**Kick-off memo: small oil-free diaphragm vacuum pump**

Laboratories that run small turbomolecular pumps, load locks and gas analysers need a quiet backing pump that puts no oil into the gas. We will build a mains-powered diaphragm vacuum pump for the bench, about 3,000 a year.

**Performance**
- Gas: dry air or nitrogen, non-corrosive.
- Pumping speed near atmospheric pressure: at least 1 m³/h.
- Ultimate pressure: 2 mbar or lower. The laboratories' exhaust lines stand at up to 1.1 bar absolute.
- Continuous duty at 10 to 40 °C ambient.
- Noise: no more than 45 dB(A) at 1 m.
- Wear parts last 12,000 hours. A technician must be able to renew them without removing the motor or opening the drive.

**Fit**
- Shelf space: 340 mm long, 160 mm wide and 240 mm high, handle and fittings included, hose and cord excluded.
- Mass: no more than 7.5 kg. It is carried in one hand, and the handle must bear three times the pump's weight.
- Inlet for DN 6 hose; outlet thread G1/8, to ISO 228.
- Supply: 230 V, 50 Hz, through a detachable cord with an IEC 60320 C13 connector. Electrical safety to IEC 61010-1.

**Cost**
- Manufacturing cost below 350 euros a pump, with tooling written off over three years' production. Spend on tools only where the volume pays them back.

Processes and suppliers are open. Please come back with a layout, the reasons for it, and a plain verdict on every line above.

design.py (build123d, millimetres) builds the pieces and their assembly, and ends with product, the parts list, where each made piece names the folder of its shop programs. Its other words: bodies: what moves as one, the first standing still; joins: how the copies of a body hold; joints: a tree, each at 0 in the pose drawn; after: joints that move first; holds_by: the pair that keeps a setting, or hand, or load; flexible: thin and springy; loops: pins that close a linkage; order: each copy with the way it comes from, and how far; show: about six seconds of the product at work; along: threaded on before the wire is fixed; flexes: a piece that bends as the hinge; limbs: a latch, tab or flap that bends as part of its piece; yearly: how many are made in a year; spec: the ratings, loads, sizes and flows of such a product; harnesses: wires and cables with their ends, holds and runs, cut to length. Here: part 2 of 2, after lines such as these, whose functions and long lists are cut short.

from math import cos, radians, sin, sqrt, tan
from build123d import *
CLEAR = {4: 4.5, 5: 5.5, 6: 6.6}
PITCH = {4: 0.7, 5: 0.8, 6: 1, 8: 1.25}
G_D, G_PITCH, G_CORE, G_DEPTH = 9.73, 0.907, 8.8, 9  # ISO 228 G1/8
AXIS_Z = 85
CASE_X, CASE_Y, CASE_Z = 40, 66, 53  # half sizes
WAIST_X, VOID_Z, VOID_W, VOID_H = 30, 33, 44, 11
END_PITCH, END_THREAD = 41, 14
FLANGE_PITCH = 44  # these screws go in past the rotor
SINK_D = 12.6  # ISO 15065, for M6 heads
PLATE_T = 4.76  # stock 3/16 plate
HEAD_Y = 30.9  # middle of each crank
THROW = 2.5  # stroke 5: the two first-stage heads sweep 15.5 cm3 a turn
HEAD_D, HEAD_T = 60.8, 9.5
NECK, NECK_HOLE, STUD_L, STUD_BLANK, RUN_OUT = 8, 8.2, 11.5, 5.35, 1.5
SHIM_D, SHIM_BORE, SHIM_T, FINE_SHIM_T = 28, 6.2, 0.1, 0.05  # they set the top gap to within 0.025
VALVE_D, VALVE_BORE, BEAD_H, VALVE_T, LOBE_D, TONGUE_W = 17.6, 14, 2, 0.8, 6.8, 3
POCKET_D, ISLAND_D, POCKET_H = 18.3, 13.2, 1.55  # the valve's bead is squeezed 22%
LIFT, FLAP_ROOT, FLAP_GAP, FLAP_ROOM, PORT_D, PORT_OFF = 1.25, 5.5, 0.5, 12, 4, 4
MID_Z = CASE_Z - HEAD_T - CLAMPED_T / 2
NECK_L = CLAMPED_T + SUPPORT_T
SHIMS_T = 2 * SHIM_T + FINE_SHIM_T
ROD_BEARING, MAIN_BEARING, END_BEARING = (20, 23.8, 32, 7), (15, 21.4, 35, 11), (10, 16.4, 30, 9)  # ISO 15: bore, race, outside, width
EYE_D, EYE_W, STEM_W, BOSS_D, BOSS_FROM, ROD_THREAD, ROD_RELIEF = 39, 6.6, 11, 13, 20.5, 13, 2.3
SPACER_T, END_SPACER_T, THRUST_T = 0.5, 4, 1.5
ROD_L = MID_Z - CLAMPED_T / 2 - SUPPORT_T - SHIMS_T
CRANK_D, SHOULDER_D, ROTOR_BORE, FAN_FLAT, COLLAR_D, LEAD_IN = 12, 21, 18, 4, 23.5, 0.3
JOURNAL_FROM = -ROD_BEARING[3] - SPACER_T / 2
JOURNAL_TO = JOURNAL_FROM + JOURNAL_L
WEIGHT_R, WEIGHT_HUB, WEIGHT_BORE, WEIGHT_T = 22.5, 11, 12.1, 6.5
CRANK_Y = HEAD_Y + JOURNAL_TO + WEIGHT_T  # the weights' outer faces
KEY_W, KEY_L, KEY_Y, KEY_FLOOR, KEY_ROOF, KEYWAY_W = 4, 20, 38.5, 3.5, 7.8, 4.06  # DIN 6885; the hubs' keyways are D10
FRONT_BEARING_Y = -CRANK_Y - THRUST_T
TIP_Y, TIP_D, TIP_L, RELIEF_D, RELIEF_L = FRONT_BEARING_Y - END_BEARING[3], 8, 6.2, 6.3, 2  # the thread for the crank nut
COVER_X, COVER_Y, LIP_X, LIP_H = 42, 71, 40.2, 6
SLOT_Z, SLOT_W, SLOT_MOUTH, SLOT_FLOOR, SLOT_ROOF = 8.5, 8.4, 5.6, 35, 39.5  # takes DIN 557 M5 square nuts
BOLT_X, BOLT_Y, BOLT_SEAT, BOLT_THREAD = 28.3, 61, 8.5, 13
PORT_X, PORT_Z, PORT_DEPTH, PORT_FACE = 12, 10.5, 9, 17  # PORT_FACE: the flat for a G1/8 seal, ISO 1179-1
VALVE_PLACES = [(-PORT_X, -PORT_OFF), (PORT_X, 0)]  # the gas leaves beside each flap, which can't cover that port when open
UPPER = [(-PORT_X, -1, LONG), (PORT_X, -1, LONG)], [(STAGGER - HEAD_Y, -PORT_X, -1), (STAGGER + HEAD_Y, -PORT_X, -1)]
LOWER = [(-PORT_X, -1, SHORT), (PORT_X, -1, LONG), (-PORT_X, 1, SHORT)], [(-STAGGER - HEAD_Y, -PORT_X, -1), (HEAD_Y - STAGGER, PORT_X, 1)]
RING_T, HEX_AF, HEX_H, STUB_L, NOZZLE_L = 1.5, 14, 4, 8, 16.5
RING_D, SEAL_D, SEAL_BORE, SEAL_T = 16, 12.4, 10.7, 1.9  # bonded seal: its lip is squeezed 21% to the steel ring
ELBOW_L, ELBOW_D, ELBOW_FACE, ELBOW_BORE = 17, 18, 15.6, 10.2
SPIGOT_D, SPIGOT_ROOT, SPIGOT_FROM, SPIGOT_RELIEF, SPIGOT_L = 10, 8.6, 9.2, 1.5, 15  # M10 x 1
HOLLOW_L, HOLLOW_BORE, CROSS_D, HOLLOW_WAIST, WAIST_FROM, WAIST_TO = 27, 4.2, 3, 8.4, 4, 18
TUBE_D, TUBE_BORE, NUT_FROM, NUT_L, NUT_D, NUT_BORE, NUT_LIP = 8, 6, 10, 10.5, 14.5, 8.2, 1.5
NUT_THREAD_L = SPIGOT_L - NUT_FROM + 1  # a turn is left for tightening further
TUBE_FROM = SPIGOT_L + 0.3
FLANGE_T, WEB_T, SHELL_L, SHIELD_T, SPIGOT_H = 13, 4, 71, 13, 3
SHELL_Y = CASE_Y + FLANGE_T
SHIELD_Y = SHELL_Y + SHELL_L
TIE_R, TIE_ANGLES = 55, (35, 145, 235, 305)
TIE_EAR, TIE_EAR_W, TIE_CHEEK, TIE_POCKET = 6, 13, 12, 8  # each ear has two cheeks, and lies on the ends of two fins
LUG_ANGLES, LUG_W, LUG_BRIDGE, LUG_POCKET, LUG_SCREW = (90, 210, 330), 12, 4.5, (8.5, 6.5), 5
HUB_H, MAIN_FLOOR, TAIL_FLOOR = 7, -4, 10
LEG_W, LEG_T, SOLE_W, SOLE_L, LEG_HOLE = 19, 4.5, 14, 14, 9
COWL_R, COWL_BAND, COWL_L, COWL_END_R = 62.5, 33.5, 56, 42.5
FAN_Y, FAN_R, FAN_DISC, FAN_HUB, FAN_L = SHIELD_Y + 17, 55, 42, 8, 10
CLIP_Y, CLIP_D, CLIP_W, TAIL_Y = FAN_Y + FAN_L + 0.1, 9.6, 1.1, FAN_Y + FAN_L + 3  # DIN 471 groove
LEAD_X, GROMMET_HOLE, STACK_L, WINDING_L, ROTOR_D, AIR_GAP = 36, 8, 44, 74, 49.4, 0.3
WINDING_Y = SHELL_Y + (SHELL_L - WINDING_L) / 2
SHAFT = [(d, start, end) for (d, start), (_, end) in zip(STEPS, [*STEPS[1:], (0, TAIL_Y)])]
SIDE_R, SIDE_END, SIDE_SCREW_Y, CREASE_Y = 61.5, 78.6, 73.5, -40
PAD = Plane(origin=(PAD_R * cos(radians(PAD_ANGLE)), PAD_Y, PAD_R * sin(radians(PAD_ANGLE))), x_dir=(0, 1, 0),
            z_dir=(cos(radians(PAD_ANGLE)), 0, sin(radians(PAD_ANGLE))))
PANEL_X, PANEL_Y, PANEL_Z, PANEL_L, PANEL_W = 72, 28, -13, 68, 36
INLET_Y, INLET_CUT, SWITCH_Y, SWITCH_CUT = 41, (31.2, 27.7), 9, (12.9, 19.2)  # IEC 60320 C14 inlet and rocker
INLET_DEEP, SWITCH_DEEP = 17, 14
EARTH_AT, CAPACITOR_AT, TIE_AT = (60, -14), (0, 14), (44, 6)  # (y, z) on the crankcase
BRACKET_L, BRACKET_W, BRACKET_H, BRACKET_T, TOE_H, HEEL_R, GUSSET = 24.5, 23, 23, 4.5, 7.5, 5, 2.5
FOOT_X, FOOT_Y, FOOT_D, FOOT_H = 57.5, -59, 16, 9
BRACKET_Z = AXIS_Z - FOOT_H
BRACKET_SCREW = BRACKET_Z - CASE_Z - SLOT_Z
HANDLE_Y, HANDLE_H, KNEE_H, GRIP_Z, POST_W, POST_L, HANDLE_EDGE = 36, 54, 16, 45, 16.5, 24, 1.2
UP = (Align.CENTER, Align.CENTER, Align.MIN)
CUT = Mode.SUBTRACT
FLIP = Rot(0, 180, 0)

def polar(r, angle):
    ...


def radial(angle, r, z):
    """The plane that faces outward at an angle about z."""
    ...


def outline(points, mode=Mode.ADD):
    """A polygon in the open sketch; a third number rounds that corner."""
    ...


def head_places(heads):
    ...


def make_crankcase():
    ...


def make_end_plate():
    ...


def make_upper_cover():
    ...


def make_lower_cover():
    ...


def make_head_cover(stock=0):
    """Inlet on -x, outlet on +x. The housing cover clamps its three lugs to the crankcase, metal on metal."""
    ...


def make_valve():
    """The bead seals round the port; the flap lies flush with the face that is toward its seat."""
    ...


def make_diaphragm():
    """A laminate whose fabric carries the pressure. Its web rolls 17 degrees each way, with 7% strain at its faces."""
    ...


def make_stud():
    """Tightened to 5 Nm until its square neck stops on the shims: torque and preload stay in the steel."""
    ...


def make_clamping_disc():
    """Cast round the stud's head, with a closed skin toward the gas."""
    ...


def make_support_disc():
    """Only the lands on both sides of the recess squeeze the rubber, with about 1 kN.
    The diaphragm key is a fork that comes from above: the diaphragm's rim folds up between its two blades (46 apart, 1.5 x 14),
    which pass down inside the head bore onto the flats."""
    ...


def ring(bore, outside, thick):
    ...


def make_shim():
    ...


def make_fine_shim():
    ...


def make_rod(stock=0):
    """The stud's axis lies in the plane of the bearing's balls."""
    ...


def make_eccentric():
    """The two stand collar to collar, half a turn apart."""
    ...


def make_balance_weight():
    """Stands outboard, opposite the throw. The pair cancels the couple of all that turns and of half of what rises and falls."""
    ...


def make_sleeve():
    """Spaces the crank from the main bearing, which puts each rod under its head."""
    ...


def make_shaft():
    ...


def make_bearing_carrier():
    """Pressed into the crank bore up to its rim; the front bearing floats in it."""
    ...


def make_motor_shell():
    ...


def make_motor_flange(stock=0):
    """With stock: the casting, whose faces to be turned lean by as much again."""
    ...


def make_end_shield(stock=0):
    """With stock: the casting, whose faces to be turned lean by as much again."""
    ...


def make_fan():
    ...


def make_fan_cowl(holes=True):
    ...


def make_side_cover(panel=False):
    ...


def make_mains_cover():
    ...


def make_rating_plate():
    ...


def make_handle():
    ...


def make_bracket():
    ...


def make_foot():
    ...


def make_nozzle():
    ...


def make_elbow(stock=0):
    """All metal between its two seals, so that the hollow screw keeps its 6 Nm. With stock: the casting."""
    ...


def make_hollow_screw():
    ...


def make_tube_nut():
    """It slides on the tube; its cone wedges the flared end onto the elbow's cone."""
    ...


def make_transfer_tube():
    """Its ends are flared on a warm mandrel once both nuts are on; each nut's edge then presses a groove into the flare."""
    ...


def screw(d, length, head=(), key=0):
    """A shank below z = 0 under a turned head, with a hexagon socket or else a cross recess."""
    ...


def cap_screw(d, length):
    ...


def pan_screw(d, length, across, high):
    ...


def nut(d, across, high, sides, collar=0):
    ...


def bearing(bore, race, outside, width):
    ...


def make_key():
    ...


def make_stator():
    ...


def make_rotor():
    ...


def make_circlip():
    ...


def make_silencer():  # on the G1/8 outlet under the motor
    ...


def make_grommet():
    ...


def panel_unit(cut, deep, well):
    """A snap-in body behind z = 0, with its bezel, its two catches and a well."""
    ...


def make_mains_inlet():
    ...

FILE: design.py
def make_rocker():
    with BuildPart() as p:
        with BuildSketch(Plane.YZ):
            outline([(-7, 0), (0, -3), (7, 0), (7, 3), (0, 3), (-7, 5)])
        extrude(amount=5, both=True)
    return p.part


def make_capacitor():
    with BuildPart() as p:
        Box(12, 10, 2, align=UP)
        Hole(CLEAR[4] / 2)
        with Locations((6, 0)):
            Box(38, 28, 18, align=(Align.MIN, Align.CENTER, Align.MIN))
    return p.part


def make_tie_mount():
    with BuildPart() as p:
        Box(13, 13, 1, align=UP)
        Box(7, 5, 3.5, align=UP)
        with Locations((0, 0, 1)):
            Box(4, 5, 1.5, align=UP, mode=CUT)
    return p.part


# Places

CENTRE = Pos(0, 0, AXIS_Z)
TOP, BOTTOM = CENTRE, CENTRE * Rot(0, 180, 0)


def on_shaft(y):
    """On the shaft's axis, with z toward the fan and y up."""
    return Plane(origin=(0, y, AXIS_Z), x_dir=(-1, 0, 0), z_dir=(0, 1, 0)).location


def far_side(x, y, z):
    return Plane(origin=(-x, y, AXIS_Z + z), x_dir=(0, -1, 0), z_dir=(-1, 0, 0)).location


def port(side, x, end):
    return side * Pos(x, end * COVER_Y, CASE_Z + PORT_Z) * Rot(-90 * end, 0, 0)


CRANKS = [on_shaft(-HEAD_Y) * FLIP * Rot(0, 0, 90), on_shaft(HEAD_Y) * Rot(0, 0, -90)]  # x toward the throw, z outboard
JOURNALS = [at * Pos(THROW, 0) for at in CRANKS]
PHASES = 1, -1, -1, 1  # top or bottom dead centre
HEADS = [side * at for side, (_, heads) in ((TOP, UPPER), (BOTTOM, LOWER)) for at in head_places(heads)]
STROKES = [at * Pos(0, 0, s * THROW) for at, s in zip(HEADS, PHASES)]
RODS = [at * Rot(90, 0, 0) for at in STROKES]
VALVES = [at * turn for at in HEADS for turn in (Pos(*VALVE_PLACES[0], CASE_Z) * FLIP, Pos(*VALVE_PLACES[1], CASE_Z - POCKET_H))]
INLET, PLUG, OUTLET = port(TOP, -PORT_X, -1), port(BOTTOM, PORT_X, -1), port(BOTTOM, -PORT_X, 1)
BANJOS = [port(TOP, PORT_X, -1), port(BOTTOM, -PORT_X, -1)]
ELBOWS = [at * Pos(0, 0, RING_T + ELBOW_L / 2) * Rot(0, 0, -90) for at in BANJOS]
SEALS = [INLET, PLUG, OUTLET, *BANJOS, *[at * Pos(0, 0, RING_T + ELBOW_L) for at in BANJOS]]
BRACKETS = [side * Pos(0, y) * Rot(0, 0, a) * Pos(COVER_X, 0, -BRACKET_Z) for side, y in ((TOP, FOOT_Y), (BOTTOM, HANDLE_Y)) for a in (0, 180)]
SLOT_SCREWS = [at * Pos(0, 0, BRACKET_SCREW) * Rot(0, 90, 0) for at in BRACKETS]
PLATE, FLANGE, SHIELD = on_shaft(-CASE_Y) * FLIP, on_shaft(CASE_Y), on_shaft(SHIELD_Y)

if __name__ == "__main__":
    rod_inner, rod_outer = bearing(*ROD_BEARING)
    main_inner, main_outer = bearing(*MAIN_BEARING)
    end_inner, end_outer = bearing(*END_BEARING)
    end_bearings = [on_shaft(FRONT_BEARING_Y) * FLIP, SHIELD]
    motor = on_shaft(SHELL_Y + SHELL_L / 2)
    small_screw = pan_screw(4, 8, 8, 3.1)

    def copies(piece, places, z=0):
        return [at * Pos(0, 0, z) * piece for at in places]

    assembly = Compound(children=[
        CENTRE * make_crankcase(),  # Crankcase-1
        PLATE * make_end_plate(),  # End plate-1
        PLATE * make_bearing_carrier(),  # Bearing carrier-1
        FLANGE * make_motor_flange(),  # Motor flange-1
        *copies(screw(6, 16, [(3, 3 - SINK_D / 2), (5.65, 5.65 - SINK_D / 2), (5.65, 0)]),
                [at * Pos(0, 0, t) * g for at, t, s in ((PLATE, PLATE_T, END_PITCH), (FLANGE, WEB_T, FLANGE_PITCH)) for g in GridLocations(s, s, 2, 2)]),  # End screw
        on_shaft(0) * make_shaft(),  # Shaft-1
        FLANGE * Pos(0, 0, MAIN_FLOOR) * main_inner,  # Main bearing inner-1
        FLANGE * Pos(0, 0, MAIN_FLOOR) * main_outer,  # Main bearing outer-1
        *copies(end_inner, end_bearings),  # End bearing inner
        *copies(end_outer, end_bearings),  # End bearing outer
        SHIELD * Pos(0, 0, END_BEARING[3]) * ring(23, 29.5, 1.2),  # Wave washer-1
        *copies(make_eccentric(), JOURNALS),  # Eccentric
        *copies(make_balance_weight(), CRANKS, JOURNAL_TO),  # Balance weight
        *copies(make_key(), [at * radial(0, KEY_FLOOR, KEY_Y - HEAD_Y).location for at in CRANKS]),  # Key
        on_shaft(CRANK_Y) * make_sleeve(),  # Sleeve-1
        on_shaft(FRONT_BEARING_Y) * ring(WEIGHT_BORE, 16, THRUST_T),  # Thrust ring-1
        on_shaft(TIP_Y) * FLIP * ring(8.4, 16, 1.6),  # Crank washer-1
        on_shaft(TIP_Y - 1.6) * FLIP * nut(TIP_D, 13, 4, 6),  # Crank nut-1
        *copies(ring(20.1, COLLAR_D, SPACER_T), JOURNALS, -SPACER_T / 2),  # Spacer
        *copies(ring(20.1, COLLAR_D, END_SPACER_T), JOURNALS, -JOURNAL_FROM),  # End spacer
        *copies(make_rod(), RODS),  # Rod
        *copies(rod_inner, RODS, -ROD_BEARING[3] / 2),  # Rod bearing inner
        *copies(rod_outer, RODS, -ROD_BEARING[3] / 2),  # Rod bearing outer
        *copies(make_shim(), [at * Pos(0, 0, z) for at in STROKES for z in (0, SHIM_T + FINE_SHIM_T)], ROD_L),  # Shim
        *copies(make_fine_shim(), STROKES, ROD_L + SHIM_T),  # Fine shim
        *copies(make_support_disc(), STROKES, ROD_L + SHIMS_T),  # Support disc
        *copies(make_diaphragm(), [at * Pos(0, 0, MID_Z) * Rot(90 - 90 * s, 0, 0) for at, s in zip(HEADS, PHASES)]),  # Diaphragm
        *copies(make_clamping_disc(), STROKES, CASE_Z - HEAD_T),  # Clamping disc
        *copies(make_stud(), STROKES, CASE_Z - HEAD_T),  # Stud
        *copies(make_head_cover(), HEADS, CASE_Z - HEAD_T),  # Head cover
        *copies(make_valve(), VALVES),  # Valve
        TOP * Pos(0, 0, CASE_Z) * make_upper_cover(),  # Upper cover-1
        BOTTOM * Pos(0, 0, CASE_Z) * make_lower_cover(),  # Lower cover-1
        *copies(cap_screw(5, 20), [side * g for side in (TOP, BOTTOM) for g in GridLocations(2 * BOLT_X, BOLT_Y, 2, 3)], CASE_Z + BOLT_SEAT),  # Cover screw
        *copies(ring(SEAL_D, RING_D, RING_T), SEALS),  # Seal ring
        *copies(ring(SEAL_BORE, SEAL_D, SEAL_T), SEALS, (RING_T - SEAL_T) / 2),  # Seal lip
        INLET * Pos(0, 0, RING_T) * make_nozzle(),  # Nozzle-1
        PLUG * Pos(0, 0, RING_T) * screw(G_D, STUB_L, [(7, 0), (7, 4), (6.5, 4.5)], 5),  # Screw plug-1
        OUTLET * Pos(0, 0, RING_T) * make_silencer(),  # Silencer-1
        *copies(make_elbow(), ELBOWS),  # Elbow
        *copies(make_hollow_screw(), BANJOS, ELBOW_L + 2 * RING_T),  # Hollow screw
        *copies(make_tube_nut(), [at * Rot(0, 90, 0) for at in ELBOWS], NUT_FROM),  # Tube nut
        ELBOWS[0] * Rot(0, 90, 0) * Pos(0, 0, TUBE_FROM) * make_transfer_tube(),  # Transfer tube-1
        on_shaft(SHELL_Y) * make_motor_shell(),  # Motor shell-1
        motor * make_stator(),  # Stator-1
        motor * make_rotor(),  # Rotor-1
        SHIELD * make_end_shield(),  # End shield-1
        *copies(cap_screw(4, 85), [SHIELD * Pos(*polar(TIE_R, a)) for a in TIE_ANGLES], TIE_EAR),  # Tie bolt
        on_shaft(FAN_Y) * make_fan(),  # Fan-1
        on_shaft(CLIP_Y) * make_circlip(),  # Circlip-1
        SHIELD * make_fan_cowl(),  # Fan cowl-1
        *copies(small_screw, [SHIELD * radial(a, COWL_R - 0.05, LUG_SCREW).location for a in LUG_ANGLES]),  # Cowl screw
        CENTRE * make_side_cover(),  # Side cover-1
        CENTRE * make_mains_cover(),  # Mains cover-1
        CENTRE * PAD.location * make_rating_plate(),  # Rating plate-1
        *copies(small_screw, [on_shaft(0) * radial(a, SIDE_R, SIDE_SCREW_Y).location for a in (180, 0)]),  # Side screw
        far_side(PANEL_X, INLET_Y, PANEL_Z) * make_mains_inlet(),  # Mains inlet-1
        far_side(PANEL_X, SWITCH_Y, PANEL_Z) * panel_unit(SWITCH_CUT, SWITCH_DEEP, (10.1, 16.6, 7)),  # Switch-1
        far_side(PANEL_X, SWITCH_Y, PANEL_Z) * make_rocker(),  # Rocker-1
        far_side(WAIST_X, *CAPACITOR_AT) * make_capacitor(),  # Capacitor-1
        far_side(WAIST_X + 2, *CAPACITOR_AT) * small_screw,  # Capacitor screw-1
        far_side(WAIST_X, *EARTH_AT) * ring(4.3, 8, 1),  # Earth washer-1
        far_side(WAIST_X + 1.8, *EARTH_AT) * small_screw,  # Earth screw-1
        far_side(WAIST_X, *TIE_AT) * make_tie_mount(),  # Tie mount-1
        FLANGE * Pos(LEAD_X, 0) * make_grommet(),  # Grommet-1
        *copies(make_bracket(), BRACKETS),  # Bracket
        *copies(nut(5, 8, 4, 4), SLOT_SCREWS, SLOT_ROOF - COVER_X - 4),  # Slot nut
        *copies(ring(5.3, 10, 1), SLOT_SCREWS, BRACKET_T),  # Washer
        *copies(pan_screw(5, 12, 9.5, 3.7), SLOT_SCREWS, BRACKET_T + 1),  # Bracket screw
        *copies(make_foot(), [Pos(FOOT_X, FOOT_Y), Pos(-FOOT_X, FOOT_Y), Pos(0, SHIELD_Y + LEG_HOLE)], FOOT_H),  # Foot
        CENTRE * Pos(0, HANDLE_Y, BRACKET_Z) * make_handle(),  # Handle-1
        *copies(cap_screw(6, 18), [CENTRE * Pos(x, HANDLE_Y) for x in (-FOOT_X, FOOT_X)], BRACKET_Z + BRACKET_T),  # Handle screw
        *copies(nut(6, 10, 5.2, 6, 1.8), [BOTTOM * Pos(x, HANDLE_Y) for x in (FOOT_X, -FOOT_X)], BRACKET_T - BRACKET_Z),  # Handle nut
    ])


def made(material, finish, *names, **more):
    return {name: {"folder": name.lower().replace(" ", "_"), "material": material, "finish": finish, **more} for name in names}


def thread(male, d, pitch, start, end):
    return {"male": male, "d": d, "pitch": pitch, "from": list(start), "to": list(end)}


def port_threads(galleries):
    return [thread(False, G_D, G_PITCH, (x, end * COVER_Y, PORT_Z), (x, end * (COVER_Y - G_DEPTH), PORT_Z)) for x, end, _ in galleries]


def each(name, *numbers):
    return [f"{name}-{n}" for n in numbers]


def put(names, way=None, travel=40):
    return {"put": [names] if isinstance(names, str) else names, **({"from": list(way), "travel": travel} if way else {})}


def group(name, way, travel, *steps):
    return [{"group": name, "steps": list(steps)}, put("@" + name, way, travel)]


def rings(name, n):
    return [f"{name} inner-{n}", f"{name} outer-{n}"]


def crank(n, first, second, on):
    """Two rods are pressed onto an eccentric, which then slides onto the shaft."""
    rods = [group(f"rod {k}", on, 40, put(f"Rod-{k}"), put(rings("Rod bearing", k), on)) for k in (first, second)]
    return group(f"crank {n}", FRONT, 120, put(f"Eccentric-{n}"), *rods[0], put(f"Spacer-{n}", on), *rods[1], put(f"End spacer-{n}", on))


def seals(side, *numbers):
    return [put([f"Seal ring-{n}", f"Seal lip-{n}"], side, 20) for n in numbers]


def point(place, *at):
    return [round(v, 3) for v in (place * Pos(*at)).position]


def bay(x, y, z):
    """A point in the wiring bay behind the mains cover."""
    return [-x, y, AXIS_Z + z]


def way(place):
    return [round(v, 4) for v in place.z_axis.direction]


def quarter_turn(k):
    suction = round(sin(radians(90 * k)))
    flaps = [FLAP_OPEN * (phase * suction == side) for phase in PHASES for side in (1, -1)]
    return {"move": {"shaft": -90 * k, **dict(zip(FLAPS, flaps))}, "seconds": 0.3, "steady": True}


STUB_THREAD = thread(True, G_D, G_PITCH, (0, 0, 0), (0, 0, -STUB_L))
SPIGOT_THREAD = thread(True, SPIGOT_D, 1, (SPIGOT_FROM + SPIGOT_RELIEF, 0, 0), (SPIGOT_L, 0, 0))
NUT_THREAD = thread(False, SPIGOT_D, 1, (0, 0, 0), (0, 0, NUT_THREAD_L))
BLUE, GREY = "#4f7fae plastic", "#9fb0b3 plastic"
RIGHT, LEFT, BACK, FRONT, ABOVE, BELOW = (1, 0, 0), (-1, 0, 0), (0, 1, 0), (0, -1, 0), (0, 0, 1), (0, 0, -1)
FOUR = (1, 2, 3, 4)
FLAP, FLAP_OPEN = LOBE_D / 2 + 0.4, 7
FLAPS = [f"{name} {n}" for n in FOUR for name in ("inlet", "outlet")]

product = {
    "name": "Diaphragm vacuum pump",
    "yearly": 3000,
    "pieces": {
        **made("aluminium 6063-T6", "aluminium", "Crankcase", "Motor shell"),
        **made("aluminium 6063-T6", "aluminium", "Upper cover", threads=port_threads(UPPER[0])),
        **made("aluminium 6063-T6", "aluminium", "Lower cover", threads=port_threads(LOWER[0])),
        **made("aluminium 6061-T6", "aluminium", "Bearing carrier"),
        **made("aluminium 6061-T6", "black anodise", "Hollow screw", threads=[thread(True, G_D, G_PITCH, (0, 0, -WAIST_TO), (0, 0, -HOLLOW_L))]),
        **made("aluminium A380", "cast aluminium", "Motor flange", "End shield", "Head cover", "Support disc"),
        **made("aluminium A380", "cast aluminium", "Rod", threads=[thread(False, 6, 1, (0, ROD_L - ROD_RELIEF, 0), (0, ROD_L - ROD_THREAD, 0))]),
        **made("aluminium A380", "aluminium", "Clamping disc"),
        **made("aluminium A380", "black paint", "Elbow", threads=[SPIGOT_THREAD]),
        **made("stainless steel 304", "stainless steel", "Stud", threads=[thread(True, 6, 1, (0, 0, -NECK_L - RUN_OUT), (0, 0, -NECK_L - STUD_L))]),
        **made("mild steel S235", "zinc steel", "End plate"),
        **made("steel C45", "steel", "Shaft", threads=[thread(True, TIP_D, PITCH[TIP_D], (0, 0, SHAFT[0][1] - RELIEF_L), (0, 0, TIP_Y - TIP_L))]),
        **made("free-cutting steel 11SMnPb30", "steel", "Eccentric", "Sleeve"),
        **made("sintered steel", "steel", "Balance weight"),
        **made("stainless steel 304", "stainless steel", "Shim", "Fine shim"),
        **made("rubber FKM", "grey rubber", "Diaphragm"),
        **made("rubber FKM", "black rubber", "Valve"),
        **made("rubber NBR", "black rubber", "Foot"),
        **made("PC-ABS V0", BLUE, "Side cover", "Mains cover", "Fan cowl"),
        **made("PA6-GF30", BLUE, "Handle"),
        **made("PA6-GF30", GREY, "Bracket"),
        **made("PA6-GF30", "black plastic", "Fan"),
        **made("PA6-GF30", "black plastic", "Nozzle", threads=[STUB_THREAD]),
        **made("acetal (POM)", "black plastic", "Tube nut", threads=[NUT_THREAD]),
        **made("PTFE", "#b9c8d0 plastic", "Transfer tube", set=True),
        **made("polyester film", "#e4e6ee plastic", "Rating plate"),
        **{f"{name} bearing {part}": {"bought": f"BEARING {number}"} for name, number in (("Main", 6202), ("End", 6200)) for part in ("inner", "outer")},
        **{f"Rod bearing {part}": {"bought": "ball bearing 6804-2RS C3", "material": "steel", "finish": "steel", "grams": g} for part, g in (("inner", 7), ("outer", 11))},
        **{f"{name} screw": {"bought": "ISO7045 M4x8"} for name in ("Cowl", "Side", "Capacitor", "Earth")},
        "End screw": {"bought": "countersunk cross-head screw ISO 7046 M6x16", "material": "steel", "finish": "zinc steel", "threads": [thread(True, 6, 1, (0, 0, -3.3), (0, 0, -16))]},
        "Cover screw": {"bought": "ISO4762 M5x20", "finish": "zinc steel"},
        "Tie bolt": {"bought": "ISO4762 M4x85", "finish": "zinc steel"},
        "Handle screw": {"bought": "ISO4762 M6x18"},
        "Handle nut": {"bought": "ISO7040 M6"},
        "Bracket screw": {"bought": "ISO7045 M5x12"},
        "Washer": {"bought": "ISO7089 M5"},
        "Crank nut": {"bought": "ISO4035 M8"},
        "Crank washer": {"bought": "ISO7089 M8"},
        "Key": {"bought": "parallel key DIN 6885 A 4 x 4 x 20", "material": "steel", "finish": "steel"},
        "Slot nut": {"bought": "square nut DIN 557 M5", "material": "steel", "finish": "zinc steel", "threads": [thread(False, 5, 0.8, (0, 0, 0), (0, 0, 4))]},
        "Earth washer": {"bought": "serrated washer DIN 6798 A 4.3", "material": "steel", "finish": "zinc steel"},
        **{name: {"bought": f"bearing spacer ring {size}", "material": "steel", "finish": "steel"}
           for name, size in (("Spacer", "20 x 23.5 x 0.5"), ("End spacer", "20 x 23.5 x 4"), ("Thrust ring", "12 x 16 x 1.5"))},
        "Wave washer": {"bought": "bearing preload wave washer 23 x 29.5 x 0.3, free height 2.5", "material": "spring steel", "finish": "blackened steel", "flexible": True},
        **{name: {"bought": "bonded seal 10.7 x 16 x 1.5", "material": material, "finish": finish}
           for name, material, finish in (("Seal ring", "stainless steel", "stainless steel"), ("Seal lip", "rubber FKM", "black rubber"))},
        "Circlip": {"bought": "circlip DIN 471 10 x 1", "material": "spring steel", "finish": "blackened steel", "flexible": True},
        "Screw plug": {"bought": "hexagon socket screw plug G1/8", "material": "brass", "finish": "nickel", "threads": [STUB_THREAD]},
        "Silencer": {"bought": "porous sintered exhaust silencer G1/8", "material": "HDPE", "finish": "white plastic", "grams": 3, "threads": [STUB_THREAD]},
        "Stator": {"bought": "wound stator 90 x 44 of a built-in capacitor motor, 4 poles, 230 V 80 W, with thermal cut-out", "material": "steel", "finish": "copper", "grams": 1650},
        "Rotor": {"bought": "die-cast cage rotor 49.4 x 44", "material": "steel", "finish": "steel", "grams": 560},
        "Capacitor": {"bought": "run capacitor CBB61 4 uF 450 V", "material": "PBT", "finish": "black plastic", "grams": 30},
        "Mains inlet": {"bought": "snap-in mains inlet IEC 60320 C14 with fuse T 1.6 A, 250 V", "material": "PA6", "finish": "black plastic", "grams": 15},
        **{name: {"bought": "snap-in rocker switch 250 V 6 A", "material": "PA6", "finish": "black plastic"} for name in ("Switch", "Rocker")},
        "Tie mount": {"bought": "self-adhesive cable tie mount 13 x 13", "material": "PA6", "finish": "white plastic"},
        "Grommet": {"bought": "rubber grommet 6 x 8 x 4", "material": "rubber", "finish": "black rubber"},
    },
    "bodies": {
        "frame": ["Crankcase-1"],
        "crank": ["Shaft-1", "Rotor-1", "Fan-1", "Circlip-1", "Main bearing inner-1", *each("End bearing inner", 1, 2), *each("Eccentric", 1, 2),
                  *[f"{name}-{n}" for name in ("Balance weight", "Key", "Spacer", "End spacer") for n in (1, 2)], *each("Rod bearing inner", *FOUR),
                  "Sleeve-1", "Thrust ring-1", "Crank washer-1", "Crank nut-1"],
        **{f"rod {n}": [*[f"{name}-{n}" for name in ("Rod", "Rod bearing outer", "Support disc", "Clamping disc", "Stud", "Fine shim")],
                        *each("Shim", 2 * n - 1, 2 * n)] for n in FOUR},
        "rocker": ["Rocker-1"],
    },
    "joins": [
        *[[name, "Shaft-1", "press"] for name in ("Rotor-1", "Fan-1", "Main bearing inner-1", *each("End bearing inner", 1, 2))],
        *[[f"Rod bearing outer-{n}", f"Rod-{n}", how] for n in FOUR for how in ("press", "glue")],  # retaining compound holds when the eye is warm
        *[[f"Rod bearing inner-{n}", f"Eccentric-{2 - n % 2}", "press"] for n in FOUR],
        ["Bearing carrier-1", "Crankcase-1", "press"],
        ["Stator-1", "Motor shell-1", "press"],  # the shell is shrunk on hot, and still holds 200 Nm at 80 C
        *[[f"Clamping disc-{n}", f"Stud-{n}", "overmould"] for n in FOUR],
        *[[f"Foot-{n}", holder, "snap"] for n, holder in enumerate(("Bracket-1", "Bracket-2", "End shield-1"), 1)],
        *[[name, "Mains cover-1", "snap"] for name in ("Mains inlet-1", "Switch-1")],
        ["Grommet-1", "Motor flange-1", "snap"],
        ["Circlip-1", "Shaft-1", "snap"],
        *[["Transfer tube-1", name, "press"] for name in each("Elbow", 1, 2)],  # the nuts squeeze its wall 17% onto the cones
        ["Crank nut-1", "Shaft-1", "glue"],  # thread locker; at 10 Nm it clamps both bearings and all between them with 6 kN
        ["Tie mount-1", "Crankcase-1", "glue"],
        ["Rating plate-1", "Side cover-1", "glue"],
    ],
    "joints": [
        {"name": "shaft", "type": "hinge", "on": "frame", "moves": "crank", "at": [0, 0, AXIS_Z], "axis": BACK},
        # No rod has a guide: its tip hangs in the diaphragm, which lets it rise and rock
        *[{"name": f"head {n}", "type": "turn-slide", "on": "frame", "moves": f"rod {n}", "at": point(at, 0, 0, MID_Z), "axis": ABOVE, "about": BACK,
           "flexes": f"Diaphragm-{n}"} for n, at in enumerate(STROKES, 1)],
        {"name": "switch", "type": "hinge", "on": "frame", "moves": "rocker", "at": [-PANEL_X, SWITCH_Y, AXIS_Z + PANEL_Z], "axis": BACK,
         "range": [-16, 0], "holds_by": ["Rocker-1", "Switch-1"]},
    ],
    "loops": [{"between": [f"rod {n}", "crank"], "at": point(at, 0, 0, 4), "axis": BACK} for n, at in enumerate(RODS, 1)],
    "limbs": [{"name": name, "of": f"Valve-{n}", "box": [[-FLAP, -FLAP, -1], [FLAP_ROOT, FLAP, 2]], "at": point(at, FLAP_ROOT, 0, VALVE_T / 2),
               "axis": way(at * Rot(-90, 0, 0)), "range": [0, FLAP_OPEN]} for n, (name, at) in enumerate(zip(FLAPS, VALVES), 1)],
    "order": [
        put("Crankcase-1"), put("Bearing carrier-1", FRONT),
        # The crank is built on the bench, and goes into the crankcase with its rods in the slots
        *group("rotor", BACK, 170, put("Shaft-1"), put("Rotor-1", BACK, 120), put(rings("Main bearing", 1), FRONT, 150), put(rings("End bearing", 2), BACK),
               *group("flange", FRONT, 160, put("Motor flange-1"), put("Grommet-1", FRONT)),
               put("Sleeve-1", FRONT, 140), put("Key-2", BELOW), put("Balance weight-2", FRONT, 130), *crank(2, 4, 2, BACK),
               put("Key-1", ABOVE), *crank(1, 1, 3, FRONT), put("Balance weight-1", FRONT), put("Thrust ring-1", FRONT),
               put(rings("End bearing", 1), FRONT), put("Crank washer-1", FRONT), put("Crank nut-1", FRONT)),
        put(each("End screw", 5, 6, 7, 8), BACK, 120), put("End plate-1", FRONT), put(each("End screw", *FOUR), FRONT),
        *group("stator", BACK, 130, put("Motor shell-1"), put("Stator-1", BACK, 90)),
        put("Wave washer-1", BACK), put("End shield-1", BACK, 50), put(each("Tie bolt", *FOUR), BACK, 100),
        put("Fan-1", BACK), put("Circlip-1", BACK), put("Foot-3", BELOW), put("Fan cowl-1", BACK, 60),
        *[put(f"Cowl screw-{n}", way(SHIELD * radial(a, 0, 0).location)) for n, a in enumerate(LUG_ANGLES, 1)],
        # Each stack is screwed in with the diaphragm key at the top of its stroke, on as many shims as its top gap needs; three are drawn
        *[step for n, at in enumerate(HEADS, 1) for step in group(
            f"stack {n}", way(at), 40, put(f"Stud-{n}"), put(f"Clamping disc-{n}", way(at)),
            *[put(name, way(at * FLIP)) for name in (f"Diaphragm-{n}", f"Support disc-{n}", f"Shim-{2 * n}", f"Fine shim-{n}", f"Shim-{2 * n - 1}")])],
        put(["Capacitor-1", "Earth washer-1"], LEFT), put(["Capacitor screw-1", "Earth screw-1"], LEFT), put("Tie mount-1", LEFT),
        *group("mains", LEFT, 60, put("Mains cover-1"), put("Mains inlet-1", LEFT), put(["Switch-1", "Rocker-1"], LEFT)),
        put("Side screw-2", LEFT), put("Side cover-1", RIGHT), put("Side screw-1", RIGHT), put("Rating plate-1", RIGHT),
        *[step for cover, on, k in (("Upper", ABOVE, 0), ("Lower", BELOW, 2)) for step in (
            put(each("Head cover", k + 1, k + 2), on), put(each("Valve", *range(2 * k + 1, 2 * k + 5)), on), put(f"{cover} cover-1", on),
            put(each("Cover screw", *range(3 * k + 1, 3 * k + 7)), on))],
        *seals(FRONT, 1, 2, 4, 5), put(["Nozzle-1", "Screw plug-1"], FRONT),
        *seals(BACK, 3), put("Silencer-1", BACK, 20),
        *group("transfer", FRONT, 40, put(each("Tube nut", 1, 2)), put("Transfer tube-1", ABOVE, 110), put("Elbow-1", ABOVE), put("Elbow-2", BELOW)),
        *seals(FRONT, 6, 7), put(each("Hollow screw", 1, 2), FRONT),
        put(each("Slot nut", *FOUR), FRONT, 130),
        *[put(f"{name}-{n}", way(at)) for n, at in enumerate(SLOT_SCREWS, 1) for name in ("Bracket", "Washer", "Bracket screw")],
        put(each("Foot", 1, 2), BELOW),
        put("Handle-1", ABOVE), {"put": each("Handle nut", 1), "path": [[0, 0, -3.5], [-30, 0, 0]]}, {"put": each("Handle nut", 2), "path": [[0, 0, -3.5], [30, 0, 0]]},
        put(each("Handle screw", 1, 2), ABOVE, 70),
    ],
    "harnesses": [
        {"name": "Motor", "after": "Tie mount-1",
         "ends": {"motor": {"on": "Stator-1", "by": "lead", "at": bay(LEAD_X, WINDING_Y, 0), "out": FRONT,
                            "pins": {pin: bay(LEAD_X + x, WINDING_Y, z) for pin, x, z in (("U1", 1, 1), ("U2", 1, -1), ("Z1", -1, 1), ("Z2", -1, -1))}},
                  "inlet": {"on": "Mains inlet-1", "by": "spade 4.8", "at": bay(PANEL_X - INLET_DEEP, INLET_Y - 8, PANEL_Z), "out": RIGHT,
                            "pins": {pin: bay(PANEL_X - INLET_DEEP, INLET_Y - 8, PANEL_Z + z) for pin, z in (("L", 5), ("N", -5))}},
                  "switch": {"on": "Switch-1", "by": "spade 4.8", "at": bay(PANEL_X - SWITCH_DEEP, SWITCH_Y, PANEL_Z), "out": RIGHT, "row": ABOVE, "pitch": 7},
                  "capacitor": {"on": "Capacitor-1", "by": "solder", "at": bay(42, -6, CAPACITOR_AT[1]), "out": BACK, "row": ABOVE, "pitch": 8}},
         "holds": {"tie": {"tie": "Tie mount-1", "at": bay(LEAD_X, *TIE_AT), "along": FRONT}, "fork": {"at": bay(38, 24, 12), "along": FRONT}},
         "runs": [["motor", 36, "tie", 22, "fork", 33, "capacitor"], ["fork", 60, bay(36, -4, -8), "switch"], ["fork", 58, bay(36, 20, -22), "inlet"]],
         # The main winding lies between U1 and U2. Z1 branches from U1, and the auxiliary winding returns from Z2 to U2.
         "wires": [["L", "inlet.L", "switch.1", "0.5 mm2 brown", 0.85], ["L switched", "switch.2", "motor.U1", "0.5 mm2 black", 0.85],
                   ["N", "inlet.N", "motor.U2", "0.5 mm2 blue", 0.85],
                   ["Z1", "capacitor.1", "motor.Z1", "0.5 mm2 red", 0.4], ["Z2", "capacitor.2", "motor.Z2", "0.5 mm2 white", 0.4]]},
        {"name": "Earth", "after": "Earth screw-1",
         "ends": {"inlet": {"on": "Mains inlet-1", "by": "spade 4.8", "at": bay(PANEL_X - INLET_DEEP, INLET_Y + 4, PANEL_Z), "out": RIGHT},
                  "stud": {"on": "Earth screw-1", "by": "ring M4", "at": bay(WAIST_X + 1, *EARTH_AT), "out": BELOW, "row": LEFT}},
         "runs": [["inlet", 62, bay(42, 48, -32), "stud"]],
         "wires": [["PE", "inlet.1", "stud.1", "0.75 mm2 green-yellow"]]},
    ],
    "show": [{"move": {"switch": -16}, "seconds": 0.6}, *[quarter_turn(k) for k in range(1, 17)], {"move": {"switch": 0}, "seconds": 0.4}],
    "spec": {
        # 80 W at the shaft; 1500 rpm is the field's speed, and the rotor runs some 5% slower
        "size": [301, 143, 215], "grams": 6500, "volts": 230, "watts": 80, "rpm": 1500, "ip": 40, "mbar": 1.5, "bar": 1.1, "range_c": [10, 40],
        "vacuum": ["Upper cover-1", "Lower cover-1", *each("Head cover", *FOUR)],
        "wetted": ["Upper cover-1", "Lower cover-1", "Nozzle-1", "Screw plug-1", "Transfer tube-1", *each("Elbow", 1, 2), *each("Hollow screw", 1, 2),
                   *each("Valve", *range(1, 9)), *each("Seal lip", *range(1, 8)), *[f"{name}-{n}" for name in ("Head cover", "Clamping disc", "Diaphragm") for n in FOUR]],
        "meets": ["air", "N2"],
        "mates": [["Upper cover-1", "G1/8", point(INLET, 0, 0, 0), FRONT], ["Lower cover-1", "G1/8", point(OUTLET, 0, 0, 0), BACK],
                  ["Nozzle-1", "hose DN 6"], ["Mains inlet-1", "IEC 60320 C14"]],
        "work": [{"drive": "shaft", "by": "motor", "out": "head 1.slide", "travel": 2 * THROW, "newtons": 170, "rated": 510}],
        "loads": [{"on": "Handle-1", "newtons": 265, "way": ABOVE}, {"joint": "shaft", "newton_metres": 1.5}],
        "flows": [{"of": "air", "bar": 1, "in": point(INLET, 0, 0, NOZZLE_L), "out": point(OUTLET, 0, 0, 0), "bore": 3,
                   "open": dict.fromkeys(FLAPS, FLAP_OPEN), "shut": dict.fromkeys(FLAPS, 0)}],
    },
}
